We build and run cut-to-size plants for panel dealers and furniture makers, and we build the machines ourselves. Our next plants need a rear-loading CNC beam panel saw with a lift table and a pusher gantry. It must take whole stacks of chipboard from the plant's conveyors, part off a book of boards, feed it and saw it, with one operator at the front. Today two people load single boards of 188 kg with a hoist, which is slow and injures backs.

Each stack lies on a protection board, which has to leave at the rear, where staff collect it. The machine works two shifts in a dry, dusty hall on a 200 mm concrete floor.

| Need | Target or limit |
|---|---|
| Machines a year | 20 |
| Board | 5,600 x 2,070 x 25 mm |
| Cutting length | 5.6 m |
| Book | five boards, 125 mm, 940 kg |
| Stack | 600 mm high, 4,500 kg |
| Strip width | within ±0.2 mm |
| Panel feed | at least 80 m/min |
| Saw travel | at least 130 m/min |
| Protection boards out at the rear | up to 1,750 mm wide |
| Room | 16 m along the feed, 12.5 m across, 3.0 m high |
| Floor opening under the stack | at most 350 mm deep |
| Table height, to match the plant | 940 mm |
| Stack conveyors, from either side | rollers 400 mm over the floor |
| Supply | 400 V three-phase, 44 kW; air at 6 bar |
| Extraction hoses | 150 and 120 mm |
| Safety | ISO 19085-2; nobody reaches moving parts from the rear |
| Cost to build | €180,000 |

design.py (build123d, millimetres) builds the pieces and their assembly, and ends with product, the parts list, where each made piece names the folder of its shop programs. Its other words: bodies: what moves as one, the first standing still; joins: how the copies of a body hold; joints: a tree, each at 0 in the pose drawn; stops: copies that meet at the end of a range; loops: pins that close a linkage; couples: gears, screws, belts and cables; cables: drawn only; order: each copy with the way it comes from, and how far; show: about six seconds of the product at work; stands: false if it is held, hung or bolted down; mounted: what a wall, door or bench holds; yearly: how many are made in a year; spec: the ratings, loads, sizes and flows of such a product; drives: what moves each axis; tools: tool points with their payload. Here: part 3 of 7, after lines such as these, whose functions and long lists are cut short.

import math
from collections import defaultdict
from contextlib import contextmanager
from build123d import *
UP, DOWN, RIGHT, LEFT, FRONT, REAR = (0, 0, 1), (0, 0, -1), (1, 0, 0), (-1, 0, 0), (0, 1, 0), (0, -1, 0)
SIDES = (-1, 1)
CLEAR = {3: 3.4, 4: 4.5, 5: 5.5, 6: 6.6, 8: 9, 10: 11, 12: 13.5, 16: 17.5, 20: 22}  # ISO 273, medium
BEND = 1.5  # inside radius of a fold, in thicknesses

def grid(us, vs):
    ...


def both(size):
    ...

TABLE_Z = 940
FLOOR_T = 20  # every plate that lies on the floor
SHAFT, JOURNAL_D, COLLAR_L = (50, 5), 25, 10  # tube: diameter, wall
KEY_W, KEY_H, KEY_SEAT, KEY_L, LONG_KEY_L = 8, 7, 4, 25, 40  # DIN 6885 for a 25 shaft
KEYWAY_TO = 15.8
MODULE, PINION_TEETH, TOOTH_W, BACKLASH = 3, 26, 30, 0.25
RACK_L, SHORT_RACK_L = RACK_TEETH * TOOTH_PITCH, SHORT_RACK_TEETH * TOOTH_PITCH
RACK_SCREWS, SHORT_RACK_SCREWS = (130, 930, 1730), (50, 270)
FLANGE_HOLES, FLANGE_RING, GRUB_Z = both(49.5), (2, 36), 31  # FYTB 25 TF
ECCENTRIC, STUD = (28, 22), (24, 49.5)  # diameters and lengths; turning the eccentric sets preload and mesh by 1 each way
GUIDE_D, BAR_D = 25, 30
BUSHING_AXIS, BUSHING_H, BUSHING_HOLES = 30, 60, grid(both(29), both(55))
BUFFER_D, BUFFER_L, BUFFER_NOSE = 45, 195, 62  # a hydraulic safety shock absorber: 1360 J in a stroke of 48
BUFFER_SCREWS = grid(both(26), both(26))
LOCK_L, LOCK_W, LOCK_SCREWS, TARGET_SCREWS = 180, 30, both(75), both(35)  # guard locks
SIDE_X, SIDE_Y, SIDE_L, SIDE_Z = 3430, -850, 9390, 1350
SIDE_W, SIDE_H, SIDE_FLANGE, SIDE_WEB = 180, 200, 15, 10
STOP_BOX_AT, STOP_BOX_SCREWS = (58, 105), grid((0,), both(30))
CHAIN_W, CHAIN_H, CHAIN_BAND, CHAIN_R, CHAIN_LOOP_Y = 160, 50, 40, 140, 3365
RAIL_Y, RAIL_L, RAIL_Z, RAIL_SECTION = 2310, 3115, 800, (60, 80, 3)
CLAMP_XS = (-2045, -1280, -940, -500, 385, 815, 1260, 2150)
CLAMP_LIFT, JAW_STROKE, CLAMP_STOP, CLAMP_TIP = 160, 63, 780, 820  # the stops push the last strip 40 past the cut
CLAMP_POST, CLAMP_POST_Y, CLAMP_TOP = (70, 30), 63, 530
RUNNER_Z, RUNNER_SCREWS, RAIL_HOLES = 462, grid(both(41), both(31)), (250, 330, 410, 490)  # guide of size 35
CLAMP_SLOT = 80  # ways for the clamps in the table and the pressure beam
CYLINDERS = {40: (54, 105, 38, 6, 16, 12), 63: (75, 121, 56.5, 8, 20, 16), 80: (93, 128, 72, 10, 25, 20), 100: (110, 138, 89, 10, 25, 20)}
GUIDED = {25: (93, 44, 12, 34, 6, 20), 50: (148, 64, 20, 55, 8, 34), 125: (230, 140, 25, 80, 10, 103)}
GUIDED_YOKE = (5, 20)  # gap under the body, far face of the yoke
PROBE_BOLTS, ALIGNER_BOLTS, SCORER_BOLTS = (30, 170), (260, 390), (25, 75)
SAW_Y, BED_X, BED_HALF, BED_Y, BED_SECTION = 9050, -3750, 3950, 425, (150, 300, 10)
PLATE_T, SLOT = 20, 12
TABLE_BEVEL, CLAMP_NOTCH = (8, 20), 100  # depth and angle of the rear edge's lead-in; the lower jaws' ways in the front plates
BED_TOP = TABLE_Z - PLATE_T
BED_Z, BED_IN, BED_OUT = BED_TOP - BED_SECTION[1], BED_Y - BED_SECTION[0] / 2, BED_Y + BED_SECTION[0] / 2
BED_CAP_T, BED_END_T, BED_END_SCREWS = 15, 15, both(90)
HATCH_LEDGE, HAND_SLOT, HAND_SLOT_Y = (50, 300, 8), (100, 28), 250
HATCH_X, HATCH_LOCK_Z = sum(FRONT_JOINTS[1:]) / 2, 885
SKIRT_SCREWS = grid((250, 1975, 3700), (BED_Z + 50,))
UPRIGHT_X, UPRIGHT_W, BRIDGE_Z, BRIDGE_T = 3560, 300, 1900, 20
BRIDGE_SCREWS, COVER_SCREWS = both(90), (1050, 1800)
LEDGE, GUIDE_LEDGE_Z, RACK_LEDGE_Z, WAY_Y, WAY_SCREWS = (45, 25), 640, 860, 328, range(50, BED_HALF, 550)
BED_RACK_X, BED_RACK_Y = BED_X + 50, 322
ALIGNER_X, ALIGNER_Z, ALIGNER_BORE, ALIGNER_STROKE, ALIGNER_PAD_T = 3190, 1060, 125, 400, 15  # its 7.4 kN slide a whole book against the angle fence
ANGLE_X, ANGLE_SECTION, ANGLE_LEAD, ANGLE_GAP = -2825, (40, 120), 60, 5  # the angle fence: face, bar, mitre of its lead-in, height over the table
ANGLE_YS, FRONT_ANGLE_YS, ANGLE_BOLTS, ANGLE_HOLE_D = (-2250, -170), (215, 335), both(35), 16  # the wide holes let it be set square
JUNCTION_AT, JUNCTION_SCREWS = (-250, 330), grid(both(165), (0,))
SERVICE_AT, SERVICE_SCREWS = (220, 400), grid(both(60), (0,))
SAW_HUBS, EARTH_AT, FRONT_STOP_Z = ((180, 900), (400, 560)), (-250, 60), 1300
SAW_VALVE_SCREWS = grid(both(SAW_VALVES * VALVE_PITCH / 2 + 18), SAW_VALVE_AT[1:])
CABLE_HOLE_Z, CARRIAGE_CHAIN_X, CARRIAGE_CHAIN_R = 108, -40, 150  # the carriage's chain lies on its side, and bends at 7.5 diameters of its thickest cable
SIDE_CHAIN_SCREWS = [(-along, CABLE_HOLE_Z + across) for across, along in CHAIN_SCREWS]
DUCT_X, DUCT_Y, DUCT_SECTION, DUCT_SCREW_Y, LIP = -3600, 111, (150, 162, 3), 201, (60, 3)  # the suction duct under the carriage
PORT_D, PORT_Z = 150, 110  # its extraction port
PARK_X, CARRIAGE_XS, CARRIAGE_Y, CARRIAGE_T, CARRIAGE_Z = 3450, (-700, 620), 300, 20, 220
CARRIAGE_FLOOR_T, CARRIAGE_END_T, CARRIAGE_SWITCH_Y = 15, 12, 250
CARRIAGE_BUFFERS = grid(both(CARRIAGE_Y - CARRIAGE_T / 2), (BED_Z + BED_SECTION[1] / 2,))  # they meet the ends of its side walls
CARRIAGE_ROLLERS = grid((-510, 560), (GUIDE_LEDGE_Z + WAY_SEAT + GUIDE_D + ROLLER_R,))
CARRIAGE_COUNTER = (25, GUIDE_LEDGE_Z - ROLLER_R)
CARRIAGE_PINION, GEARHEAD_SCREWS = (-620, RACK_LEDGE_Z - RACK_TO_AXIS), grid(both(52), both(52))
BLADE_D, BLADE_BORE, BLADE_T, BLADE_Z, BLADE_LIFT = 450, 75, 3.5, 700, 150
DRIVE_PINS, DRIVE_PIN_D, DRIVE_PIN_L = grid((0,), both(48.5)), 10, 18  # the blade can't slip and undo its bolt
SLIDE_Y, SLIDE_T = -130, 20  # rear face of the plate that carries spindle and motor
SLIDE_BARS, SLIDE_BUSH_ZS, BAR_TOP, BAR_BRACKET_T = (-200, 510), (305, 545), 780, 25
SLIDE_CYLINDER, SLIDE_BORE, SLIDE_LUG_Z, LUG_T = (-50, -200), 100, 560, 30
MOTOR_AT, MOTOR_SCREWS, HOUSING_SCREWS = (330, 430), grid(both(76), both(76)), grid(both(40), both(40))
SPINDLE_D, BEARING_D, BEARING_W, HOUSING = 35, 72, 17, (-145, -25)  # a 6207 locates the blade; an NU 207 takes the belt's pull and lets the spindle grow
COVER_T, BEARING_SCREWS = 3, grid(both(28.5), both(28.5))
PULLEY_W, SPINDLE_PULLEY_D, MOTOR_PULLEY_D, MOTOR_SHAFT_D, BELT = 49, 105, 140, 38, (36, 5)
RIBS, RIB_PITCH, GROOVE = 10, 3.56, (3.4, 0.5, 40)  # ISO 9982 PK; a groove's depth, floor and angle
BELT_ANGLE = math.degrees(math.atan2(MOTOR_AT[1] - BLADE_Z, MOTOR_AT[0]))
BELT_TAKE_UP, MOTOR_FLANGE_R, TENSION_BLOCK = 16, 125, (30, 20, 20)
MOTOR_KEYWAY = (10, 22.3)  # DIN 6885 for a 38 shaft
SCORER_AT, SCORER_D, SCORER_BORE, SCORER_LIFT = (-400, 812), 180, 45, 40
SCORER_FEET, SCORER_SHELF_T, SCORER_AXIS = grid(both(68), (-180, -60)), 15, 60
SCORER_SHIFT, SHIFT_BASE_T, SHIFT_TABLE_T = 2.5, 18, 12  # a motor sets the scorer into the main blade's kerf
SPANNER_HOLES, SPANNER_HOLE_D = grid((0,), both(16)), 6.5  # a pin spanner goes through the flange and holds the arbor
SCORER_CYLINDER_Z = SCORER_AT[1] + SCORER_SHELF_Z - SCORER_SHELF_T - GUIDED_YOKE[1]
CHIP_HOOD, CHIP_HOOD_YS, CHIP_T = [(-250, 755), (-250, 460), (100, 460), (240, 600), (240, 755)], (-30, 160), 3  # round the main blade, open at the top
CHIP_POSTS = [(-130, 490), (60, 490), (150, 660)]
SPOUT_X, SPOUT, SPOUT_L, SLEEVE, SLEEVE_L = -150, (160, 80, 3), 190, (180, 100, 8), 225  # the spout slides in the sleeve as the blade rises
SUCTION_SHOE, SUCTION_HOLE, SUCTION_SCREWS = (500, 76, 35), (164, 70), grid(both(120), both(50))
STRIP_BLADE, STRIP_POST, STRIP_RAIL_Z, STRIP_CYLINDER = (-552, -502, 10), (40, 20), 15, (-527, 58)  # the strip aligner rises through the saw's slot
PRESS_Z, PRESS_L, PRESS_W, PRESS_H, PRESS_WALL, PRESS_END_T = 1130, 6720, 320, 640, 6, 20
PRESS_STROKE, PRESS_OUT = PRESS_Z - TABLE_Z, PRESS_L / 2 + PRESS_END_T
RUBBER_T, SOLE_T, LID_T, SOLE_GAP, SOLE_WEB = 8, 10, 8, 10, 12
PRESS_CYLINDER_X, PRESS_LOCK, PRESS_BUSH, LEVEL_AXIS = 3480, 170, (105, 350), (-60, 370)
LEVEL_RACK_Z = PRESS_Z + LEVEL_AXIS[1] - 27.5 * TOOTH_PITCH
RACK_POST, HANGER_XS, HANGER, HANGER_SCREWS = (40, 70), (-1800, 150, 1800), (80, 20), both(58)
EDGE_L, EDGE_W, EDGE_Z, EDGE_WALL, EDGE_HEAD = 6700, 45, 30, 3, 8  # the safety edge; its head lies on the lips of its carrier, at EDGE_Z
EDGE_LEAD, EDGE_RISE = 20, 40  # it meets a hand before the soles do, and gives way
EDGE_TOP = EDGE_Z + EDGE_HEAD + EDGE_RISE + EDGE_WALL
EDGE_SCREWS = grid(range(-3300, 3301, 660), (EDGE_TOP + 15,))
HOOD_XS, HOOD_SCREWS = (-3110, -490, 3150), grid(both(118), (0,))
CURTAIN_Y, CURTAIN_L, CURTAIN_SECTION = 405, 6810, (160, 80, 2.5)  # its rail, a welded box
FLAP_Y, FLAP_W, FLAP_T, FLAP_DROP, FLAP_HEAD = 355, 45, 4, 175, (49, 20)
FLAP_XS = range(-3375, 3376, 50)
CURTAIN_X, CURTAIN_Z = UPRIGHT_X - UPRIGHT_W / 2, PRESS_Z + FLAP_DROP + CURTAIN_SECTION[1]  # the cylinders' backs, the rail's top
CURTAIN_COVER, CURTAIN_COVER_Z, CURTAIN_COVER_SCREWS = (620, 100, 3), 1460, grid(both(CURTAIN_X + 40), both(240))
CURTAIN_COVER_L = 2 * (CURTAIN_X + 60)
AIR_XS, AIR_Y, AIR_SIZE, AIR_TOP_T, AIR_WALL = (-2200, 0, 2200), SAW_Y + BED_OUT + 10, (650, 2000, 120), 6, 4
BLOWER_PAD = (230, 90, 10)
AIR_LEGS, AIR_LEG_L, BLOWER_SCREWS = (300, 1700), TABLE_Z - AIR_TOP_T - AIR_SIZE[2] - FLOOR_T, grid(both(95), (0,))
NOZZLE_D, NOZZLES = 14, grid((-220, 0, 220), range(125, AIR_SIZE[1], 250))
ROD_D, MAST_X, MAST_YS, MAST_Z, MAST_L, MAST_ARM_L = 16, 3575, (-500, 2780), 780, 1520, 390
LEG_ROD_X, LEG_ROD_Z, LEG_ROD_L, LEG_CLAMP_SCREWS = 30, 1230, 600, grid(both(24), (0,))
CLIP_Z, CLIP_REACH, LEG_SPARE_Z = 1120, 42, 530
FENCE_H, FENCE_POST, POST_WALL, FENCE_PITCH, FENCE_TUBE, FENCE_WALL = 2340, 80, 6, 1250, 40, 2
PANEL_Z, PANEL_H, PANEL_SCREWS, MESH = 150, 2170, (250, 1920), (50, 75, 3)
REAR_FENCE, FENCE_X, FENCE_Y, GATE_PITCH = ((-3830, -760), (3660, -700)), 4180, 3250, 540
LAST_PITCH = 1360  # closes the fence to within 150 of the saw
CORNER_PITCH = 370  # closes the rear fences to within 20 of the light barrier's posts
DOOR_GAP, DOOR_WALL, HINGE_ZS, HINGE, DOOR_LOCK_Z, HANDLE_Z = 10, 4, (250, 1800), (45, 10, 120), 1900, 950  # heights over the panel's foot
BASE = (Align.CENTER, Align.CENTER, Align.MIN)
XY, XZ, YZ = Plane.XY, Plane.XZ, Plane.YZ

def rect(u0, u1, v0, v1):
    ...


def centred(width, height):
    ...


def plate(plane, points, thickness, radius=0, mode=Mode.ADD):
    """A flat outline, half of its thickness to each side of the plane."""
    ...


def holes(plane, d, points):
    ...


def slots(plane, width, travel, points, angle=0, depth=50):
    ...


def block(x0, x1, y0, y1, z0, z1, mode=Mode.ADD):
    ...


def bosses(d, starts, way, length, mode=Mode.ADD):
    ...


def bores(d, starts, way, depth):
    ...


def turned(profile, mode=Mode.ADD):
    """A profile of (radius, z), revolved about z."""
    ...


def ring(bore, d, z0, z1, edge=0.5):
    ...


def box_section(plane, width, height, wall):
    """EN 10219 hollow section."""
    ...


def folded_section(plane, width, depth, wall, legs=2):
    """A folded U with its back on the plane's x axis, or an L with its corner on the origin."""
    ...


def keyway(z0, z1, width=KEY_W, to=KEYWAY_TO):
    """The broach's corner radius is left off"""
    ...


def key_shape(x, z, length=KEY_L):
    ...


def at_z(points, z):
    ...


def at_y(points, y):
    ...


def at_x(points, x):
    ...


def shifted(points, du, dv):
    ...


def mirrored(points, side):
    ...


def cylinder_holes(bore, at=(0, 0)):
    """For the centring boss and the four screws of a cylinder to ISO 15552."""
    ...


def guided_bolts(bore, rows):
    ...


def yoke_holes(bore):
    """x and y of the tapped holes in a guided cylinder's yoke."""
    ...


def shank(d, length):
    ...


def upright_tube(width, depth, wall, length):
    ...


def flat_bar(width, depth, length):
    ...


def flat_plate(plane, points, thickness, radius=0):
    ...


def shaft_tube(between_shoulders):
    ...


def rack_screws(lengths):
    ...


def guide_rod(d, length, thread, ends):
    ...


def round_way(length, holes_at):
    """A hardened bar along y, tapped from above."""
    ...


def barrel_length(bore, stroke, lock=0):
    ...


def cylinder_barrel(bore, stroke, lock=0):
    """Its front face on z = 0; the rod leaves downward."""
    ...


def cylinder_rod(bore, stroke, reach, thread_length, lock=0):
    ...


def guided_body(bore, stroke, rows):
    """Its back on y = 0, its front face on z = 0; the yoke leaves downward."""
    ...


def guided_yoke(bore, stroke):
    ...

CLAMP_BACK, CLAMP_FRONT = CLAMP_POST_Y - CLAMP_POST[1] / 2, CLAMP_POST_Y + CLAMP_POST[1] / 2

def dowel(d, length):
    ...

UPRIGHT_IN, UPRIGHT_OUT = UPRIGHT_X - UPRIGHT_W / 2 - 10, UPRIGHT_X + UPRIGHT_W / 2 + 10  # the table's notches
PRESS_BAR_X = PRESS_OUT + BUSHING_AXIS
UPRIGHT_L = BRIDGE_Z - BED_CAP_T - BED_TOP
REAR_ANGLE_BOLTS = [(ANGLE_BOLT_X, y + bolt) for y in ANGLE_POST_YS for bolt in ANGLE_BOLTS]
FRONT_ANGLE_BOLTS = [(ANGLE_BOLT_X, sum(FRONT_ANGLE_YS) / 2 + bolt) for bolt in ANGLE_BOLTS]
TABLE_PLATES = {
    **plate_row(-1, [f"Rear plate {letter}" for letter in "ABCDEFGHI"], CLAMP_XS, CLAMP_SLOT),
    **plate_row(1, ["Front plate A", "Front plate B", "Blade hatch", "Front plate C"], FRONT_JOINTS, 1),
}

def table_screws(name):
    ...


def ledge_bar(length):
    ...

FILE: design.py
def make_rack_ledge():
    with BuildPart() as part:
        ledge_bar(2 * RACK_L)
        holes(XY, CLEAR[8], grid(rack_screws(2), (BED_RACK_Y - BED_IN,)))
    return part.part


def make_carriage_guide_bar():
    return round_way(BED_HALF, WAY_SCREWS)


def table_plate(name):
    """Its top is z = 0."""
    side, left, right = TABLE_PLATES[name]
    with BuildPart() as part:
        block(left, right, side * SLOT / 2, side * BED_OUT, -PLATE_T, 0)
        for end, reach in zip(SIDES, (BED_X, UPRIGHT_OUT)):
            if left < end * UPRIGHT_X < right:
                block(end * UPRIGHT_IN, reach, side * (BED_IN - 10), side * BED_OUT, -PLATE_T, 0, Mode.SUBTRACT)
                if side > 0:
                    holes(XY, BAR_D + 0.4, [(end * PRESS_BAR_X, PRESS_BUSH[0])])
        if side < 0:
            drop, angle = TABLE_BEVEL
            lead_in = [(-BED_OUT, 0), (-BED_OUT, -drop), (drop / math.tan(math.radians(angle)) - BED_OUT, 0)]
            plate(YZ.offset((left + right) / 2), lead_in, right - left, mode=Mode.SUBTRACT)
        else:
            for x in CLAMP_XS:
                plate(XY, shifted(centred(CLAMP_SLOT, 2 * CLAMP_NOTCH), x, 0), 2 * PLATE_T, 8, Mode.SUBTRACT)
            holes(XY, 12, FRONT_ANGLE_BOLTS)
            slots(XY, HAND_SLOT[1], HAND_SLOT[0] - HAND_SLOT[1], [(HATCH_X + x, HAND_SLOT_Y) for x in both(190)], 90)
        with Locations(*grid(table_screws(name), (side * BED_Y,))):
            CounterSinkHole(CLEAR[10] / 2, 11.5, counter_sink_angle=90)
    return part.part


def make_rear_plate_a():
    return table_plate("Rear plate A")


def make_rear_plate_b():
    return table_plate("Rear plate B")


def make_rear_plate_c():
    return table_plate("Rear plate C")


def make_rear_plate_d():
    return table_plate("Rear plate D")


def make_rear_plate_e():
    return table_plate("Rear plate E")


def make_rear_plate_f():
    return table_plate("Rear plate F")


def make_rear_plate_g():
    return table_plate("Rear plate G")


def make_rear_plate_h():
    return table_plate("Rear plate H")


def make_rear_plate_i():
    return table_plate("Rear plate I")


def make_front_plate_a():
    return table_plate("Front plate A")


def make_front_plate_b():
    return table_plate("Front plate B")


def make_front_plate_c():
    return table_plate("Front plate C")


def make_blade_hatch():
    """Its lock and two screws free it, at 15 kg; the carriage stops under it for a change of blades."""
    with BuildPart() as part:
        add(table_plate("Blade hatch"))
        bores(6, [(HATCH_X + x, BED_OUT, -PLATE_T / 2) for x in TARGET_SCREWS], REAR, 20)
    return part.part


def make_hatch_ledge():
    """Welded under the plate on each side of the hatch, which lies on it."""
    return flat_bar(*HATCH_LEDGE)


def make_hatch_target():
    """The lock under it holds it down; its screws are on z = 0."""
    with BuildPart() as part:
        block(-50, 50, 0, LOCK_W, HATCH_LOCK_Z + LOCK_W / 2 + PLATE_T / 2 - TABLE_Z, 8)
        holes(XZ, CLEAR[6], grid(TARGET_SCREWS, (0,)))
    return part.part


def angle_fence(ends, bolts, lead=0):
    (width, height), (rear, front) = ANGLE_SECTION, ends
    mitre = width / 2 * math.tan(math.radians(lead))
    with BuildPart() as part:
        plate(XY.offset(height / 2), [(ANGLE_X - width, rear - mitre), (ANGLE_X, rear + mitre), (ANGLE_X, front), (ANGLE_X - width, front)], height)
        holes(XY, ANGLE_HOLE_D, bolts)
    return part.part


def make_angle_fence():
    return angle_fence(ANGLE_YS, REAR_ANGLE_BOLTS, ANGLE_LEAD)


def make_front_angle_fence():
    return angle_fence(FRONT_ANGLE_YS, FRONT_ANGLE_BOLTS)


def make_angle_fence_post():
    height = TABLE_Z + ANGLE_GAP - RAIL_Z
    with BuildPart() as part:
        block(-ANGLE_SECTION[0] / 2, ANGLE_SECTION[0] / 2 - 5, -80, 80, 0, height)
        bores(12, at_z(grid((0,), ANGLE_BOLTS), height), DOWN, 26)
    return part.part


def bed_end_plate(side):
    with BuildPart() as part:
        plate(YZ, rect(-BED_OUT, BED_OUT, FLOOR_T, TABLE_Z), BED_END_T, 10)
        holes(YZ, CLEAR[12], shifted(grid(both(BED_Y), BED_END_SCREWS), 0, BED_Z + BED_SECTION[1] / 2))
        holes(YZ, BUFFER_D + 1, CARRIAGE_BUFFERS)
        holes(YZ, 8, [screw for at in CARRIAGE_BUFFERS for screw in shifted(BUFFER_SCREWS, *at)])
        if side > 0:
            holes(YZ, PORT_D - 10, [(DUCT_Y, PORT_Z)])
        else:
            holes(YZ, 8, [*shifted(JUNCTION_SCREWS, *JUNCTION_AT), EARTH_AT])
            holes(YZ, 6, shifted(SERVICE_SCREWS, *SERVICE_AT) + SAW_VALVE_SCREWS + [screw for at in SAW_HUBS for screw in shifted(LEG_CLAMP_SCREWS, *at)])
            holes(YZ, 120, [(0, CABLE_HOLE_Z)])
    return part.part


def make_left_bed_end():
    return bed_end_plate(-1)


def make_right_bed_end():
    return bed_end_plate(1)


def make_dust_port():
    with BuildPart() as part:
        Cylinder(PORT_D / 2, 120, align=BASE)
        Hole(PORT_D / 2 - 3)
    return part.part


def make_skirt():
    with BuildPart() as part:
        plate(XZ, rect(3, BED_HALF - 3, 40, BED_Z + 80), 2, 5)
        holes(XZ, CLEAR[6], SKIRT_SCREWS)
    return part.part


def upright(rear):
    """The rear one carries the aligner, the front one a stop button and the curtain; each fits both ends of the saw."""
    half, wall = BED_SECTION[0] / 2, BED_SECTION[2]
    aligner = [(side * (ALIGNER_X + along - UPRIGHT_X), ALIGNER_Z + up - BED_TOP) for up, along in guided_bolts(ALIGNER_BORE, ALIGNER_BOLTS) for side in SIDES]
    with BuildPart() as part:
        extrude(box_section(XY, UPRIGHT_W, BED_SECTION[0], wall), UPRIGHT_L)
        for side in SIDES:
            bores(6, [(side * UPRIGHT_W / 2, 0, z - BED_TOP) for z in COVER_SCREWS], (-side, 0, 0), wall)
        if rear:
            bores(10, at_y(sorted(set(aligner)), -half), FRONT, wall)
        else:
            bores(4, at_y(shifted(STOP_BOX_SCREWS, 0, FRONT_STOP_Z - BED_TOP), half), REAR, wall)
            bores(6, [(x - math.copysign(UPRIGHT_X, x), half, CURTAIN_COVER_Z + z - BED_TOP) for x, z in CURTAIN_COVER_SCREWS], REAR, wall)
            for side in SIDES:
                bores(6, at_x(shifted(guided_bolts(25, PROBE_BOLTS), 0, CURTAIN_Z + GUIDED_YOKE[1] - BED_TOP), side * UPRIGHT_W / 2), (-side, 0, 0), wall)
    return part.part


def make_rear_upright():
    return upright(True)


def make_front_upright():
    return upright(False)


def make_bridge():
    with BuildPart() as part:
        plate(XY, rect(PRESS_OUT - UPRIGHT_X, UPRIGHT_W / 2, -BED_OUT, BED_OUT), BRIDGE_T, 15)
        holes(XY, CLEAR[12], grid(BRIDGE_SCREWS, both(BED_Y)))
        cylinder_holes(100, (PRESS_CYLINDER_X - UPRIGHT_X, 0))
        holes(XY, CLEAR[10], [(PRESS_BAR_X - UPRIGHT_X, PRESS_BUSH[0])])
    return part.part


def make_rack_post():
    with BuildPart() as part:
        block(-RACK_POST[0] / 2, RACK_POST[0] / 2, -RACK_POST[1], 0, 0, BRIDGE_Z - LEVEL_RACK_Z)
        holes(XZ, CLEAR[8], grid((0,), SHORT_RACK_SCREWS))
    return part.part


def make_end_cover():
    with BuildPart() as part:
        plate(YZ, rect(-BED_OUT + 20, BED_OUT - 20, TABLE_Z + 4, BRIDGE_Z), 2, 5)
        holes(YZ, CLEAR[6], grid(both(BED_Y), COVER_SCREWS))
        holes(YZ, 60, [(0, BRIDGE_Z - 80)])
    return part.part


def make_press_guide_bar():
    return guide_rod(BAR_D, BRIDGE_Z - BED_TOP, 10, 1)


def make_press_cylinder():
    return cylinder_barrel(100, PRESS_STROKE, PRESS_LOCK)


PRESS_REACH = BRIDGE_Z + BRIDGE_T - PRESS_Z - PRESS_H


def make_press_piston():
    return cylinder_rod(100, PRESS_STROKE, PRESS_REACH, 40, PRESS_LOCK)


def make_aligner_cylinder():
    return guided_body(ALIGNER_BORE, ALIGNER_STROKE, ALIGNER_BOLTS)


def make_aligner_yoke():
    return guided_yoke(ALIGNER_BORE, ALIGNER_STROKE)


def make_aligner_pad():
    width, thick = GUIDED[ALIGNER_BORE][:2]
    with BuildPart() as part:
        plate(XY.offset(-ALIGNER_PAD_T / 2), rect(-width / 2 - 3, width / 2 + 3, -30, thick + 30), ALIGNER_PAD_T, 8)
        with Locations(*[Plane((x, y, -ALIGNER_PAD_T), z_dir=DOWN) for x, y in yoke_holes(ALIGNER_BORE)]):
            CounterSinkHole(CLEAR[10] / 2, 11.5, counter_sink_angle=90)
    return part.part


def make_junction_box():
    """Its back is on x = 0; the cabinet's cables plug in at its two connectors."""
    with BuildPart() as part:
        block(-4, 0, -180, 180, -30, 30)
        plate(YZ.offset(-60), centred(300, 400), 120, 8)
        for y in both(65):
            block(-165, -120, y - 22, y + 22, -60, 60)
        holes(YZ, CLEAR[8], JUNCTION_SCREWS)
    return part.part


def make_air_service_unit():
    with BuildPart() as part:
        block(-4, 0, -72, 72, -15, 15)
        block(-70, 0, -48, 48, -35, 35)
        bosses(56, [(-38, 0, -35)], DOWN, 120)
        bosses(44, [(-38, 0, 35)], UP, 65)
        bosses(36, [(-70, -24, 0)], LEFT, 22)  # gauge
        bosses(34, [(-70, 24, 0)], LEFT, 30)
        bores(24, [(-100, 24, 0)], RIGHT, 20)  # inlet, R 3/4
        holes(YZ, CLEAR[6], SERVICE_SCREWS)
    return part.part


# ---------------------------------------------------------------- Pressure beam

PRESS_LOW, PRESS_HIGH = RUBBER_T + SOLE_T, PRESS_H - LID_T


def press_sole(side, thickness):
    with BuildPart() as part:
        block(-PRESS_L / 2, PRESS_L / 2, side * SOLE_GAP, side * PRESS_W / 2, 0, thickness)
        for x in CLAMP_XS if side < 0 else ():
            block(x - CLAMP_SLOT / 2, x + CLAMP_SLOT / 2, -SOLE_GAP - SOLE_WEB, -PRESS_W / 2, 0, thickness, Mode.SUBTRACT)
    return part.part


def make_rear_sole():
    return press_sole(-1, SOLE_T)


def make_front_sole():
    return press_sole(1, SOLE_T)


def make_rear_sole_rubber():
    return press_sole(-1, RUBBER_T)


def make_front_sole_rubber():
    return press_sole(1, RUBBER_T)


def make_press_front_wall():
    with BuildPart() as part:
        plate(XZ, rect(-PRESS_L / 2, PRESS_L / 2, PRESS_LOW, PRESS_HIGH), PRESS_WALL)
        holes(XZ, 4, EDGE_SCREWS)
    return part.part


def make_press_rear_wall():
    with BuildPart() as part:
        plate(XZ, rect(-PRESS_L / 2, PRESS_L / 2, PRESS_LOW, PRESS_HIGH), PRESS_WALL)
        for x in CLAMP_XS:
            plate(XZ, rect(x - CLAMP_SLOT / 2, x + CLAMP_SLOT / 2, 0, 205), PRESS_WALL, 10, Mode.SUBTRACT)
    return part.part


def make_press_lid():
    with BuildPart() as part:
        plate(XY, centred(PRESS_L, PRESS_W), LID_T)
        holes(XY, 190, grid(HOOD_XS, (0,)))
        holes(XY, 6, [point for x in HOOD_XS for point in shifted(HOOD_SCREWS, x, 0)])
        for x in HANGER_XS:
            plate(XY, shifted(centred(HANGER[1] + 1, HANGER[0] + 1), x, LEVEL_AXIS[0]), LID_T, mode=Mode.SUBTRACT)
        holes(XY, 6, shifted(grid(HANGER_XS, HANGER_SCREWS), 0, LEVEL_AXIS[0]))
    return part.part


def press_bulkhead(half, top, thickness):
    """With ways for the blade and the levelling shaft."""
    plate(YZ, rect(-half, half, PRESS_LOW, top), thickness)
    plate(YZ, rect(-SOLE_GAP, SOLE_GAP, 0, 160), thickness, 8, Mode.SUBTRACT)
    holes(YZ, SHAFT[0] + 6, [LEVEL_AXIS])


def make_press_rib():
    with BuildPart() as part:
        press_bulkhead(PRESS_W / 2 - PRESS_WALL, PRESS_HIGH, LID_T)
        holes(YZ, 150, [(0, 520)])
    return part.part


def make_press_end():
    with BuildPart() as part:
        press_bulkhead(PRESS_W / 2, PRESS_H, PRESS_END_T)
        holes(YZ, 10, shifted(grid((0,), FLANGE_HOLES), *LEVEL_AXIS))
        holes(YZ, 8, shifted(BUSHING_HOLES, *PRESS_BUSH))
    return part.part


def cylinder_lug(reach):
    """The piston rod is screwed into it, and locked by its nut."""
    with BuildPart() as part:
        block(-reach, 40, -40, 40, 0, LUG_T)
        Hole(CYLINDERS[100][5] / 2)
    return part.part


def make_press_lug():
    return cylinder_lug(PRESS_CYLINDER_X - PRESS_OUT)


def make_lug_gusset():
    reach = PRESS_CYLINDER_X - PRESS_OUT + 30
    return flat_plate(XZ, [(0, 0), (reach, 0), (reach, -15), (15, -150), (0, -150)], SOLE_T)


def make_shaft_hanger():
    """A plain bearing for the levelling shaft; it hangs through the beam's lid, on z = 0."""
    (width, thick), axis = HANGER, LEVEL_AXIS[1] - PRESS_H
    half = [(width / 2, axis - width / 2), (width / 2, 0), (75, 0), (75, thick)]
    with BuildPart() as part:
        plate(YZ, half + mirrored(half, -1)[::-1], thick)
        holes(YZ, SHAFT[0] + 0.8, [(0, axis)])
        bores(CLEAR[6], at_z(grid((0,), HANGER_SCREWS), 0), UP, thick)
    return part.part


def make_levelling_shaft():
    return shaft_tube(PRESS_OUT + FLANGE_RING[0] + COLLAR_L / 2)


def make_shaft_plug():
    spigot, c = SHAFT[0] / 2 - SHAFT[1] - 0.2, COLLAR_L / 2
    half = [(SHAFT[0] / 2, c), (spigot, c), (spigot, 39), (spigot - 1, 40), (0, 40)]
    with BuildPart() as part:
        turned(half + [(r, -z) for r, z in half[::-1]])
    return part.part

def make_safety_edge_carrier():
    """Its back lies on the beam's front wall, y = 0; its contacts open as soon as the edge lifts."""
    inside = both(EDGE_L / 2 - EDGE_WALL)
    with BuildPart() as part:
        block(*both(EDGE_L / 2), 0, EDGE_W, EDGE_Z - EDGE_WALL, EDGE_TOP)
        block(*both(EDGE_L / 2), 0, 4, EDGE_TOP, EDGE_TOP + 25)
        block(*inside, EDGE_WALL, EDGE_W - EDGE_WALL, EDGE_Z, EDGE_TOP - EDGE_WALL, Mode.SUBTRACT)
        block(*inside, 3 * EDGE_WALL, EDGE_W - 3 * EDGE_WALL, 0, EDGE_Z, Mode.SUBTRACT)
        holes(XZ, CLEAR[4], EDGE_SCREWS)
    return part.part


def make_safety_edge():
    """A hollow profile, drawn solid"""
    head, stem = EDGE_W / 2 - EDGE_WALL - 0.2, EDGE_W / 2 - 3 * EDGE_WALL - 0.2
    half = [(stem - 6, -EDGE_LEAD), (stem, 6 - EDGE_LEAD), (stem, EDGE_Z), (head, EDGE_Z), (head, EDGE_Z + EDGE_HEAD)]
    return flat_plate(YZ, shifted(half + mirrored(half, -1)[::-1], EDGE_W / 2, 0), EDGE_L - 2 * (EDGE_WALL + 0.2))


def make_hood():
    """Flanged reducer for a 120 extraction hose."""
    with BuildPart() as part:
        turned([(98, 0), (130, 0), (130, 3), (100, 3), (60, 120), (60, 180), (58, 180), (58, 120), (98, 3)])
        holes(XY, CLEAR[6], HOOD_SCREWS)
    return part.part


# ---------------------------------------------------------------- Safety curtain

CURTAIN_SCREWS = [(side * (CURTAIN_X - out), BED_Y + across) for side in SIDES for across, out in yoke_holes(25)]


def curtain_strip(screw_hole_d):
    """The flaps slide in its slots."""
    width, _, wall = CURTAIN_SECTION
    with BuildPart() as part:
        block(*both(CURTAIN_L / 2), CURTAIN_Y - width / 2, CURTAIN_Y + width / 2, 0, wall)
        with Locations(*grid(FLAP_XS, (FLAP_Y,))):
            Box(FLAP_W + 0.6, FLAP_T + 0.6, 2 * wall, mode=Mode.SUBTRACT)
        holes(XY, screw_hole_d, CURTAIN_SCREWS)
    return part.part


def make_curtain_rail_wall():
    _, height, wall = CURTAIN_SECTION
    return flat_plate(XZ, centred(CURTAIN_L, height - 2 * wall), wall)


def make_curtain_rail():
    return curtain_strip(CLEAR[6])


def make_curtain_rail_floor():
    """The screws and their key pass through it."""
    return curtain_strip(15)


def make_curtain_flap():
    """It hangs by its shoulders, on z = 0."""
    low = PRESS_Z - CURTAIN_Z
    half = [(FLAP_W / 2 - 3, low), (FLAP_W / 2, low + 3), (FLAP_W / 2, 0), (FLAP_HEAD[0] / 2, 0), (FLAP_HEAD[0] / 2, FLAP_HEAD[1])]
    return flat_plate(XZ, half + mirrored(half, -1)[::-1], FLAP_T)


def make_curtain_cylinder():
    return guided_body(25, PRESS_STROKE, PROBE_BOLTS)


def make_curtain_yoke():
    return guided_yoke(25, PRESS_STROKE)


def make_curtain_cover():
    """Shuts the way over the rail; its back lies on the front uprights."""
    height, _, thick = CURTAIN_COVER
    with BuildPart() as part:
        plate(XZ.offset(-thick / 2), centred(CURTAIN_COVER_L, height), thick)
        holes(XZ, CLEAR[6], CURTAIN_COVER_SCREWS)
    return part.part


def make_curtain_cover_rib():
    _, depth, thick = CURTAIN_COVER
    return flat_plate(XY, rect(*both(CURTAIN_COVER_L / 2), thick, depth), thick)


# ---------------------------------------------------------------- Saw carriage

CARRIAGE_IN = CARRIAGE_Y - CARRIAGE_T
BAR_Y = SLIDE_Y - BUSHING_AXIS
BRACKET_SCREWS = both(18)
SLIDE_CYLINDER_Z = CARRIAGE_Z + barrel_length(SLIDE_BORE, BLADE_LIFT)
SLIDE_REACH = SLIDE_LUG_Z - SLIDE_CYLINDER_Z
PULLEY_Y = HOUSING[0] - PULLEY_W
SPOUT_MOUTH = shifted(centred(SPOUT[0] - 4 * SPOUT[2], SPOUT[1] - 4 * SPOUT[2]), SPOUT_X, DUCT_Y)
STRIP_CYLINDER_Z = CARRIAGE_Z + barrel_length(40, CLAMP_LIFT)


def carriage_side(front):
    x0, x1 = CARRIAGE_XS
    with BuildPart() as part:
        plate(XZ, rect(x0, x1, CARRIAGE_Z, 875 if front else 825), CARRIAGE_T)
        for left, right in ((-630, -270), (-190, 170), (250, 550)):
            plate(XZ, rect(left, right, 285, 545), CARRIAGE_T, 40, Mode.SUBTRACT)
        holes(XZ, ECCENTRIC[0], [*CARRIAGE_ROLLERS, CARRIAGE_COUNTER])
        if front:
            holes(XZ, 90.4, [CARRIAGE_PINION])
            holes(XZ, 8, shifted(GEARHEAD_SCREWS, *CARRIAGE_PINION))
            plate(XZ, rect(-450, 480, 680, 900), CARRIAGE_T, 20, Mode.SUBTRACT)  # room for the spanner at the blades
        else:
            holes(XZ, 8, shifted(guided_bolts(50, [-z for z in SCORER_BOLTS]), SCORER_AT[0], SCORER_CYLINDER_Z))
            holes(XZ, CLEAR[8], grid([bar + x for bar in SLIDE_BARS for x in BRACKET_SCREWS], (BAR_TOP + BAR_BRACKET_T / 2,)))
    return part.part


def make_carriage_front():
    return carriage_side(True)


def make_carriage_rear():
    return carriage_side(False)


def make_carriage_floor():
    with BuildPart() as part:
        plate(XY, rect(*CARRIAGE_XS, -CARRIAGE_Y, CARRIAGE_Y), CARRIAGE_FLOOR_T)
        for window in ((-480, -280, -80, 30), (40, 540, -80, 220)):  # for the cables, and for the motor's air
            plate(XY, rect(*window), CARRIAGE_FLOOR_T, 20, Mode.SUBTRACT)
        plate(XY, shifted(centred(*SUCTION_HOLE), SPOUT_X, DUCT_Y), CARRIAGE_FLOOR_T, 8, Mode.SUBTRACT)
        holes(XY, 6, shifted(SUCTION_SCREWS, SPOUT_X, DUCT_Y))
        holes(XY, CLEAR[10], grid(SLIDE_BARS, (BAR_Y,)))
        cylinder_holes(SLIDE_BORE, SLIDE_CYLINDER)
        cylinder_holes(40, STRIP_CYLINDER)
    return part.part


def make_carriage_end():
    with BuildPart() as part:
        plate(YZ, rect(-CARRIAGE_Y, CARRIAGE_Y, CARRIAGE_Z - CARRIAGE_FLOOR_T, 545), CARRIAGE_END_T, 6)
        holes(YZ, 8, shifted(RUNNER_SCREWS, 0, STRIP_RAIL_Z + RUNNER_Z))
    return part.part


def make_chain_lug():
    with BuildPart() as part:
        block(-45, 40, 0, 10, CABLE_HOLE_Z - CHAIN_W / 2 + 5, CARRIAGE_Z - CARRIAGE_FLOOR_T)
        holes(XZ, 6, SIDE_CHAIN_SCREWS)
    return part.part


def make_suction_shoe():
    """It hangs under the carriage and parts the duct's lips."""
    half = [(SUCTION_HOLE[0] / 2 + 10, -SUCTION_SHOE[1] / 2), (SUCTION_SHOE[0] / 2, 0), (SUCTION_HOLE[0] / 2 + 10, SUCTION_SHOE[1] / 2)]
    with BuildPart() as part:
        plate(XY.offset(-2), centred(270, 124), 4, 8)
        plate(XY.offset(-SUCTION_SHOE[2] / 2), half + mirrored(half, -1)[::-1], SUCTION_SHOE[2])
        plate(XY, centred(*SUCTION_HOLE), 2 * SUCTION_SHOE[2], 8, Mode.SUBTRACT)
        holes(XY, CLEAR[6], SUCTION_SCREWS)
    return part.part


def chip_outline(y, inset=0):
    """The hood's side, with the rim's bends; inset, it is the room inside the rim."""
    with BuildSketch(XZ.offset(-y)) as sketch:
        Polygon(*CHIP_HOOD, align=None)
        fillet(sketch.vertices().sort_by(Axis.Y)[:-2], (BEND + 1) * CHIP_T)
        if inset:
            offset(amount=-inset)
            (left, top), (right, _) = CHIP_HOOD[0], CHIP_HOOD[-1]
            Polygon(*rect(left + inset, right - inset, top - 2 * inset, top), align=None)
    return sketch.sketch


def make_chip_hood_rim():
    rear, front = CHIP_HOOD_YS
    with BuildPart() as part:
        extrude(chip_outline(rear), front - rear, dir=FRONT)
        extrude(chip_outline(rear, CHIP_T), front - rear, dir=FRONT, mode=Mode.SUBTRACT)
        plate(XY.offset(CHIP_HOOD[1][1]), SPOUT_MOUTH, 2 * CHIP_T, mode=Mode.SUBTRACT)
    return part.part


def make_chip_hood_back():
    """Notched for the spindle's housing."""
    with BuildPart() as part:
        extrude(chip_outline(CHIP_HOOD_YS[0]), CHIP_T, dir=REAR)
        slots(XZ, 96, 100, [(0, BLADE_Z + 50)], 90)
    return part.part


def make_chip_hood_front():
    with BuildPart() as part:
        extrude(chip_outline(CHIP_HOOD_YS[1]), CHIP_T, dir=FRONT)
    return part.part


def make_chip_hood_post():
    return guide_rod(GUIDE_D, CHIP_HOOD_YS[0] - CHIP_T - SLIDE_Y - SLIDE_T, 8, 1)


def make_chip_spout():
    return upright_tube(*SPOUT, SPOUT_L)


def make_chip_sleeve():
    return upright_tube(*SLEEVE, SLEEVE_L)


def make_strip_aligner_post():
    """It lies on the foot of a rail like the clamps'."""
    with BuildPart() as part:
        block(-STRIP_POST[0] / 2, STRIP_POST[0] / 2, CLAMP_BACK, CLAMP_BACK + STRIP_POST[1], RAIL_HOLES[0] - 40, CLAMP_TOP)
        holes(XZ, 8, grid((0,), RAIL_HOLES))
    return part.part


def make_strip_aligner():
    """Raised, it is driven by the carriage and presses work of any width against the angle fence."""
    (left, right, thick), root, top = STRIP_BLADE, CARRIAGE_XS[0] + CLAMP_BACK + STRIP_POST[1], STRIP_RAIL_Z + CLAMP_TOP
    return flat_plate(XZ, [(root, 330), (root + 20, 330), (right, 480), (right, TABLE_Z - 10), (left, TABLE_Z - 10), (left, top + 20), (left - 20, top), (root, top)], thick)


def make_strip_aligner_lug():
    with BuildPart() as part:
        block(-20, 20, STRIP_BLADE[2] / 2 - STRIP_CYLINDER[1], 20, 0, 20)
        Hole(6)
    return part.part


def make_carriage_servo():
    """Servo, brake, encoder and planetary gearhead; the flange is on z = 0."""
    with BuildPart() as part:
        plate(XY.offset(-6), centred(130, 130), 12, 8)
        bosses(90, [(0, 0, 0)], UP, 16)
        bosses(112, [(0, 0, -12)], DOWN, 110)
        plate(XY.offset(-235), centred(112, 112), 226, 26)
        bosses(24, [(-50, y, -315) for y in both(22)], LEFT, 36)  # power and encoder plugs
        bores(35.1, [(0, 0, 16)], DOWN, 70)
        holes(XY, CLEAR[8], GEARHEAD_SCREWS)
    return part.part


PINION_SEAT = BED_RACK_Y - TOOTH_W / 2 - CARRIAGE_IN


def make_carriage_servo_output():
    with BuildPart() as part:
        bosses(35, [(0, 0, -53.9)], UP, PINION_SEAT + 53.9)
        bosses(JOURNAL_D, [(0, 0, PINION_SEAT)], UP, TOOTH_W)
    return part.part


def make_saw_guide_bar():
    return guide_rod(BAR_D, BAR_TOP - CARRIAGE_Z, 10, 2)


def make_bar_bracket():
    back = -CARRIAGE_IN - BAR_Y
    with BuildPart() as part:
        block(-30, 30, back, 22, 0, BAR_BRACKET_T)
        Hole(CLEAR[10] / 2)
        bores(8, at_y(grid(BRACKET_SCREWS, (BAR_BRACKET_T / 2,)), back), FRONT, 22)
    return part.part


def make_saw_slide():
    x0, x1, low, high = SLIDE_BARS[0] - 50, SLIDE_BARS[1] + 50, SLIDE_BUSH_ZS[0] - 75, SLIDE_BUSH_ZS[1] + 75
    with BuildPart() as part:
        plate(XZ, [(x0, low), (x0 + 100, low), (x0 + 130, 290), (x1 - 130, 290), (x1 - 100, low), (x1, low), (x1, high), (250, high),
                   (70, BLADE_Z + 66), (-70, BLADE_Z + 66), (x0 + 100, high), (x0, high)], SLIDE_T, 15)
        holes(XZ, 90.4, [(0, BLADE_Z)])
        holes(XZ, 70, [MOTOR_AT])
        holes(XZ, 8, shifted(HOUSING_SCREWS, 0, BLADE_Z) + [point for x, z in grid(SLIDE_BARS, SLIDE_BUSH_ZS) for point in shifted(BUSHING_HOLES, x, z)])
        holes(XZ, CLEAR[8], CHIP_POSTS)
        slots(XZ, 14, BELT_TAKE_UP, shifted(MOTOR_SCREWS, *MOTOR_AT), BELT_ANGLE)
    return part.part


def make_tension_block():
    """Its screw pushes the motor along its slots."""
    with BuildPart() as part:
        Box(*TENSION_BLOCK, align=BASE)
        Hole(4)
    return part.part


def make_saw_lug():
    return cylinder_lug(SLIDE_Y - SLIDE_CYLINDER[1])


def make_saw_cylinder():
    return cylinder_barrel(SLIDE_BORE, BLADE_LIFT)


def make_saw_piston():
    return cylinder_rod(SLIDE_BORE, BLADE_LIFT, SLIDE_REACH, 40)


def make_spindle_housing():
    """This and the other round pieces of the saw lie along z, which is 0 in the blade's plane."""
    (z0, z1), face, r = HOUSING, SLIDE_Y + SLIDE_T, BEARING_D / 2 + 0.005  # seats H6
    with BuildPart() as part:
        turned([(r + 1, z0), (44, z0), (45, z0 + 1), (45, face), (66, face), (66, face + 15), (45, face + 15), (45, z1 - 1), (44, z1), (r + 1, z1), (r, z1 - 1),
                (r, z1 - BEARING_W), (r - 4, z1 - BEARING_W), (r - 4, z0 + BEARING_W), (r, z0 + BEARING_W), (r, z0 + 1)])
        holes(XY, CLEAR[8], HOUSING_SCREWS)
        for z, way in ((z0, UP), (z1, DOWN)):
            bores(4, at_z(BEARING_SCREWS, z), way, 11)
    return part.part


def make_bearing_cover():
    """Clamps an outer ring, and leaves a sealing gap round the inner one."""
    with BuildPart() as part:
        Cylinder(44.5, COVER_T, align=BASE)
        Hole(24)
        holes(XY, CLEAR[4], BEARING_SCREWS)
    return part.part


def make_spindle_bearing():
    with BuildPart() as part:
        ring(47.1, BEARING_D, 0, BEARING_W)
    return part.part


def make_spindle_bearing_ring():
    with BuildPart() as part:
        ring(SPINDLE_D, 47, 0, BEARING_W)
    return part.part


def make_spindle():
    (z0, z1), r, j, seat, spigot = HOUSING, SPINDLE_D / 2 + 0.005, JOURNAL_D / 2, -BLADE_T / 2, BLADE_BORE / 2 - 0.02  # seats k5
    end = PULLEY_Y + 1
    with BuildPart() as part:
        turned([(0, end), (j - 1, end), (j, end + 1), (j, z0 + 1), (r - 1, z0 + 1), (r, z0 + 2), (r, z1), (22, z1), (22, -17), (59, -17), (60, -16), (60, seat), (spigot, seat), (spigot, 5), (spigot - 1, 6), (0, 6)])
        extrude(key_shape(j - KEY_SEAT, PULLEY_Y + PULLEY_W / 2), KEY_H, mode=Mode.SUBTRACT)
        bores(8, [(0, 0, end)], UP, 22)
        bores(16, [(0, 0, 6)], DOWN, 38)
        bores(DRIVE_PIN_D, at_z(DRIVE_PINS, seat), DOWN, DRIVE_PIN_L - BLADE_T - 5)
    return part.part


def make_drive_pin():
    return dowel(DRIVE_PIN_D, DRIVE_PIN_L)


def make_spindle_spacer():
    with BuildPart() as part:
        ring(SPINDLE_D + 0.3, 44, HOUSING[0] + BEARING_W, HOUSING[1] - BEARING_W)
    return part.part


def blade_flange(d, bore, bolt, pins=()):
    z = BLADE_T / 2
    with BuildPart() as part:
        turned([(bore / 2 + 0.1, z), (d / 2, z), (d / 2, z + 6), (d / 2 - 12, z + 14), (CLEAR[bolt] / 2, z + 14), (CLEAR[bolt] / 2, z + 6), (bore / 2 + 0.1, z + 6)])
        if pins:
            bores(DRIVE_PIN_D + 0.5, at_z(pins, z), UP, 6)
    return part.part


def make_blade_flange():
    return blade_flange(120, BLADE_BORE, 16, DRIVE_PINS)


def make_scorer_flange():
    with BuildPart() as part:
        add(blade_flange(76, SCORER_BORE, 10))
        holes(XY, SPANNER_HOLE_D, SPANNER_HOLES)
    return part.part


def saw_blade(d, bore, teeth, pins=()):
    """It cuts clockwise about z."""
    gullet = d / 36
    tooth = ((d / 2, 0), (d / 2 - gullet / 5, 0.5), (d / 2 - gullet, 0.65), (d / 2 - gullet, 0.92))
    with BuildPart() as part:
        plate(XY, [(r * math.cos(a), r * math.sin(a)) for i in range(teeth) for r, f in tooth for a in (2 * math.pi * (i + f) / teeth,)], BLADE_T)
        Hole(bore / 2)
        if pins:
            holes(XY, DRIVE_PIN_D + 0.2, pins)
    return part.part


def make_main_blade():
    return saw_blade(BLADE_D, BLADE_BORE, 60, DRIVE_PINS)


def make_scoring_blade():
    return saw_blade(SCORER_D, SCORER_BORE, 30)


BELT_Y = PULLEY_Y + PULLEY_W / 2 - 4
GROOVE_YS = [BELT_Y + (i - (RIBS - 1) / 2) * RIB_PITCH for i in range(RIBS)]


def pulley(d, bore, key, key_to):
    z0, z1, r = PULLEY_Y, HOUSING[0], d / 2
    depth, floor, angle = GROOVE
    mouth = floor / 2 + depth * math.tan(math.radians(angle / 2))
    with BuildPart() as part:
        ring(bore, d, z0, z1 - 8, 1)
        ring(bore, bore + 22, z1 - 12, z1)
        for z in GROOVE_YS:
            turned([(r, z - mouth), (r, z + mouth), (r - depth, z + floor / 2), (r - depth, z - floor / 2)], Mode.SUBTRACT)
        keyway(z0, z1, key, key_to)
    return part.part


def make_spindle_pulley():
    return pulley(SPINDLE_PULLEY_D, JOURNAL_D, KEY_W, KEYWAY_TO)


def make_motor_pulley():
    return pulley(MOTOR_PULLEY_D, MOTOR_SHAFT_D, *MOTOR_KEYWAY)


def make_belt():
    """Its ribs are left off"""
    wheels = (((0, 0), SPINDLE_PULLEY_D / 2), ((MOTOR_AT[0], MOTOR_AT[1] - BLADE_Z), MOTOR_PULLEY_D / 2))
    (a, ra), (b, rb) = wheels
    line, spread = math.atan2(b[1], b[0]), math.acos((ra - rb) / math.hypot(*b))

    def on(centre, r, angle):
        return (centre[0] + r * math.cos(line + angle), centre[1] + r * math.sin(line + angle))

    with BuildPart() as part:
        with BuildSketch(XZ):
            for out, mode in ((BELT[1], Mode.ADD), (0.02, Mode.SUBTRACT)):
                with BuildLine():
                    ThreePointArc(*[on(a, ra + out, angle) for angle in (spread, math.pi, -spread)])
                    ThreePointArc(*[on(b, rb + out, angle) for angle in (-spread, 0, spread)])
                    for side in SIDES:
                        Line(on(a, ra + out, side * spread), on(b, rb + out, side * spread))
                make_face(mode=mode)
        extrude(amount=BELT[0] / 2, both=True)
    return part.part


def make_saw_motor():
    face = SLIDE_Y + SLIDE_T
    with BuildPart() as part:
        turned([(0, face), (MOTOR_FLANGE_R, face), (MOTOR_FLANGE_R, face + 18), (105, face + 18), (105, 190), (120, 190), (120, 255), (108, 268), (0, 268)])
        with Locations((0, 0, face + 160)):
            with PolarLocations(108, 20):
                Box(22, 5, 250)
        block(-190, -100, -55, 55, 60, 170)
        bores(50.1, [(0, 0, face)], UP, 330)
        bores(130.2, [(0, 0, face + 60)], UP, 200)
        bores(12, at_z(MOTOR_SCREWS, face), UP, 18)
    return part.part


def make_saw_motor_rotor():
    face, end = SLIDE_Y + SLIDE_T, PULLEY_Y + 1
    with BuildPart() as part:
        turned([(0, end), (MOTOR_SHAFT_D / 2, end), (MOTOR_SHAFT_D / 2, HOUSING[0]), (25, HOUSING[0]), (25, face + 60.1), (64.5, face + 60.1), (64.5, face + 259.9), (25, face + 259.9), (25, face + 329), (0, face + 329)])
        block(0, 22, -5, 5, end + 5, HOUSING[0] - 5)  # its key
        bores(8, [(0, 0, end)], UP, 22)
    return part.part


def make_scorer_cylinder():
    return guided_body(50, SCORER_LIFT, SCORER_BOLTS)


def make_scorer_yoke():
    return guided_yoke(50, SCORER_LIFT)


def make_scorer_shelf():
    with BuildPart() as part:
        plate(XY, rect(-82, 82, 3 - CARRIAGE_IN, -35), SCORER_SHELF_T, 8)
        holes(XY, CLEAR[8], SCORER_FEET + shifted(yoke_holes(50), 0, -CARRIAGE_IN))
    return part.part


def shift_tongue(play=0):
    """Section of the slide's T-guide, under the table's foot."""
    half = [(25 + play, 0), (25 + play, play - 5), (35 + play, play - 5), (35 + play, -12 - play)]
    return half + mirrored(half, -1)[::-1]


def make_scorer_slide_base():
    """With its motor; its top is z = 0."""
    with BuildPart() as part:
        block(-80, 80, -205, -35, -SHIFT_BASE_T, -0.03)
        block(-21, 21, -265, -205, -SHIFT_BASE_T, 10)
        plate(XZ.offset(120), shift_tongue(0.03), 140 + 2 * SCORER_SHIFT, mode=Mode.SUBTRACT)
        holes(XY, 8, SCORER_FEET)
    return part.part


def make_scorer_slide_table():
    with BuildPart() as part:
        block(-80, 80, -200, -40, 0, SHIFT_TABLE_T)
        plate(XZ.offset(120), shift_tongue(), 140)
        holes(XY, 8, SCORER_FEET)
    return part.part


def make_scorer_motor():
    """Along y, its axis through the origin."""
    with BuildPart() as part:
        plate(XZ.offset(128), centred(112, 2 * SCORER_AXIS), 212, 8)
        block(-80, 80, -195, -45, -SCORER_AXIS, 10 - SCORER_AXIS)
        bores(30.1, [(0, -22, 0)], REAR, 190)
        bores(70.2, [(0, -60, 0)], REAR, 120)
        holes(XY, CLEAR[8], SCORER_FEET)
    return part.part


def make_scorer_rotor():
    seat, spigot = -BLADE_T / 2, SCORER_BORE / 2 - 0.02
    with BuildPart() as part:
        turned([(0, -211), (15, -211), (15, -179.9), (34.5, -179.9), (34.5, -60.1), (15, -60.1), (15, -14), (38, -14), (38, seat), (spigot, seat), (spigot, 6), (0, 6)])
        bores(10, [(0, 0, 6)], DOWN, 22)
        bores(SPANNER_HOLE_D, at_z(SPANNER_HOLES, 6), DOWN, 10)
    return part.part


# ---------------------------------------------------------------- Front tables


def make_air_tray():
    with BuildPart() as part:
        extrude(folded_section(XZ, AIR_SIZE[0], AIR_SIZE[2], AIR_WALL), -AIR_SIZE[1])
        holes(XY, 50, [(0, AIR_SIZE[1] / 2)])
        holes(XY, CLEAR[8], shifted(BLOWER_SCREWS, 0, AIR_SIZE[1] / 2))
    return part.part


def make_blower_pad():
    with BuildPart() as part:
        plate(XY, centred(*BLOWER_PAD[:2]), BLOWER_PAD[2], 6)
        Hole(25)
        holes(XY, 8, BLOWER_SCREWS)
    return part.part


def make_air_tray_end():
    return flat_plate(XZ, rect(-AIR_SIZE[0] / 2, AIR_SIZE[0] / 2, 0, AIR_SIZE[2]), 4)


def make_air_table_top():
    with BuildPart() as part:
        plate(XY, rect(-AIR_SIZE[0] / 2, AIR_SIZE[0] / 2, -4, AIR_SIZE[1] + 4), AIR_TOP_T, 5)
        holes(XY, NOZZLE_D, NOZZLES)
    return part.part


def make_air_nozzle():
    """Shut until a board presses its sprung ball; drawn in one, with the ball pressed in"""
    knurl = NOZZLE_D + 0.09
    with BuildPart() as part:
        turned([*shank(knurl, 14), (knurl / 2, 0), (4.5, 0), (4.5, -3), (0, -3)])
        with Locations((0, 0, -4)):
            Sphere(4)
    return part.part


def make_air_table_leg():
    return upright_tube(120, 120, 4, AIR_LEG_L)


def make_blower():
    with BuildPart() as part:
        turned([(25, 0), (110, 0), (110, -8), (40, -8), (40, -130), (25, -130)])
        bosses(260, [(-45, 0, -230)], RIGHT, 90)
        bosses(140, [(45, 0, -230)], RIGHT, 40)
        bosses(140, [(0, 0, -360)], DOWN, 150)
        block(-40, 40, -50, 50, -365, -330)
        bores(CLEAR[8], at_z(BLOWER_SCREWS, 0), DOWN, 8)
    return part.part


# ---------------------------------------------------------------- Sensors and guards


def plain_rod(length):
    with BuildPart() as part:
        Cylinder(ROD_D / 2, length, align=BASE)
    return part.part


def make_mast():
    return plain_rod(MAST_L)


def make_mast_arm():
    return plain_rod(MAST_ARM_L)


def make_leg_rod():
    return plain_rod(LEG_ROD_L)


def make_mast_holder():
    """Welded to the side beam's web; the origin is the mast's axis."""
    with BuildPart() as part:
        block(SIDE_X + SIDE_WEB / 2 - MAST_X, 20, -20, 20, -20, 20)
        Hole(ROD_D / 2 + 0.1)
        bores(8, [(20, 0, 0)], LEFT, 20)
    return part.part


def make_cross_clamp():
    with BuildPart() as part:
        bosses(30, [(0, 0, -17)], UP, 34)
        bosses(30, [(-17, -20, 0)], RIGHT, 34)
        holes(XY, ROD_D, [(0, 0)])
        holes(YZ, ROD_D, [(-20, 0)])
    return part.part


def make_light_sensor():
    """On two clamp rings round a rod along x."""
    with BuildPart() as part:
        block(-45, 45, 14, 44, -32, 32)
        for x in both(38):
            block(x - 7, x + 7, 0, 16, -12, 12)
            bosses(40, [(x - 7, 0, 0)], RIGHT, 14)
        bosses(26, [(0, 44, 0)], FRONT, 4)
        holes(YZ, ROD_D, [(0, 0)])
    return part.part


def make_foot_clamp():
    with BuildPart() as part:
        plate(XZ.offset(4), centred(66, 46), 8, 6)
        block(-15, 15, -45, 0, -18, 18)
        holes(XY, ROD_D, [(0, -30)])
        holes(XZ, CLEAR[6], LEG_CLAMP_SCREWS)
    return part.part


def make_sensor_hub():
    """Hangs from its screws"""
    with BuildPart() as part:
        block(-33, 33, 0, 6, -15, 12)
        plate(XZ.offset(-15), rect(-33, 33, -215, -15), 30, 6)
        holes(XZ, CLEAR[6], LEG_CLAMP_SCREWS)
    return part.part


def make_edge_sensor():
    with BuildPart() as part:
        bosses(34, [(0, 0, -12)], UP, 24)
        plate(XZ.offset(27), centred(52, 58), 26, 5)
        holes(XY, ROD_D, [(0, 0)])
    return part.part


def make_cable_clip():
    """Holds the edge sensor's cable off its rod."""
    with BuildPart() as part:
        plate(XY, rect(-20, CLIP_REACH + 12, -12, 12), 12, 8)
        holes(XY, ROD_D, [(0, 0)])
        holes(XY, 14, [(CLIP_REACH, 0)])
    return part.part


def make_stop_box():
    with BuildPart() as part:
        plate(XZ.offset(28), centred(84, 84), 56, 8)
        bores(22, [(0, -56, 0)], FRONT, 30)
        holes(XZ, CLEAR[4], STOP_BOX_SCREWS)
        bores(9, at_y(STOP_BOX_SCREWS, -56), FRONT, 50)
    return part.part


def make_stop_button():
    with BuildPart() as part:
        turned([(0, -20), (11, -20), (11, 0), (15, 0), (15, 14), (20, 16), (20, 26), (14, 31), (0, 33)])
    return part.part


def make_fence_post():
    w = FENCE_POST / 2
    with BuildPart() as part:
        extrude(box_section(XY, FENCE_POST, FENCE_POST, POST_WALL), FENCE_H - FLOOR_T)
        for way in (RIGHT, LEFT, FRONT, REAR):
            bores(6, [Vector(way) * -w + Vector(0, 0, PANEL_Z + z - FLOOR_T) for z in PANEL_SCREWS], way, POST_WALL)
    return part.part


def make_door_post():
    with BuildPart() as part:
        add(make_fence_post())
        bores(6, [(FENCE_POST / 2, 0, PANEL_Z + DOOR_LOCK_Z + z - FLOOR_T) for z in LOCK_SCREWS], LEFT, POST_WALL)
    return part.part


def make_door_stile():
    """Tapped for the handle and the lock's target."""
    with BuildPart() as part:
        extrude(box_section(XY, FENCE_TUBE, FENCE_TUBE, DOOR_WALL), PANEL_H)
        bores(6, [(0, -FENCE_TUBE / 2, z + screw) for z, pair in ((DOOR_LOCK_Z, TARGET_SCREWS), (HANDLE_Z, LOCK_SCREWS)) for screw in pair], FRONT, DOOR_WALL)
    return part.part


def hinge_half(side):
    """The post's half carries the pin; the door's, at +x, sits on it. Their leaves meet when the door lies back."""
    width, thick, height = HINGE
    with BuildPart() as part:
        block(side * (thick + 1), side * width, 0, thick, -height / 2, height / 2)
        block(0, side * width, 0, thick, 0, side * height / 2)
        bosses(2 * thick, [(0, 0, 0)], (0, 0, side), height / 2)
        if side < 0:
            bosses(12, [(0, 0, 0)], UP, 45)
        else:
            bores(12.1, [(0, 0, 0)], UP, 50)
    return part.part


def make_hinge_pin_half():
    return hinge_half(-1)


def make_hinge_sleeve_half():
    return hinge_half(1)


def make_door_target():
    """On the door's stile, y = 0; its arm shuts on the lock."""
    reach = (FENCE_TUBE + FENCE_POST + LOCK_W) / 2 + DOOR_GAP
    with BuildPart() as part:
        plate(XY, [(-12, 0), (12, 0), (12, -LOCK_W), (reach, -LOCK_W), (reach, -LOCK_W - 6), (-12, -LOCK_W - 6)], 100)
        holes(XZ, CLEAR[6], grid((0,), TARGET_SCREWS))
    return part.part


def make_door_handle():
    with BuildPart() as part:
        block(-10, 10, -6, 0, -85, 85)
        plate(YZ, rect(-45, 0, -65, 65), 20, 5)
        plate(YZ, rect(-33, 10, -53, 53), 20, 5, Mode.SUBTRACT)
        holes(XZ, CLEAR[6], grid((0,), LOCK_SCREWS))
    return part.part


def make_fence_stile():
    """Its screws go in through the wall at -x and bear on the one at +x."""
    with BuildPart() as part:
        extrude(box_section(XY, FENCE_TUBE, FENCE_TUBE, FENCE_WALL), PANEL_H)
        holes(YZ, CLEAR[6], grid((0,), PANEL_SCREWS))
        bores(13, at_x(grid((0,), PANEL_SCREWS), 0), LEFT, FENCE_TUBE)
    return part.part


def panel_opening(pitch):
    return pitch - FENCE_POST - 2 * FENCE_TUBE


def fence_rail(pitch):
    with BuildPart() as part:
        extrude(box_section(YZ, FENCE_TUBE, FENCE_TUBE, FENCE_WALL), panel_opening(pitch) / 2, both=True)
    return part.part


def make_fence_rail():
    return fence_rail(FENCE_PITCH)


def make_gate_rail():
    return fence_rail(GATE_PITCH)


def make_last_rail():
    return fence_rail(LAST_PITCH)


def make_corner_rail():
    return fence_rail(CORNER_PITCH)


def make_door_rail():
    return fence_rail(FENCE_PITCH - 2 * DOOR_GAP)


def wire_mesh(pitch, mesh=MESH):
    """Its wires are drawn square and in one plane"""
    across, up, wire = mesh
    columns, rows = (panel_opening(pitch) + 60) // across, (PANEL_H - 20) // up
    with BuildPart() as part:
        with BuildSketch(XZ.offset(-wire / 2)):
            opening = Wire.make_rect(across - wire, up - wire)
            add(Face(Wire.make_rect(columns * across + wire, rows * up + wire), [place * opening for place in GridLocations(across, up, columns, rows).local_locations]))
        extrude(amount=wire, clean=False)
    return part.part


def make_fence_mesh():
    return wire_mesh(FENCE_PITCH)
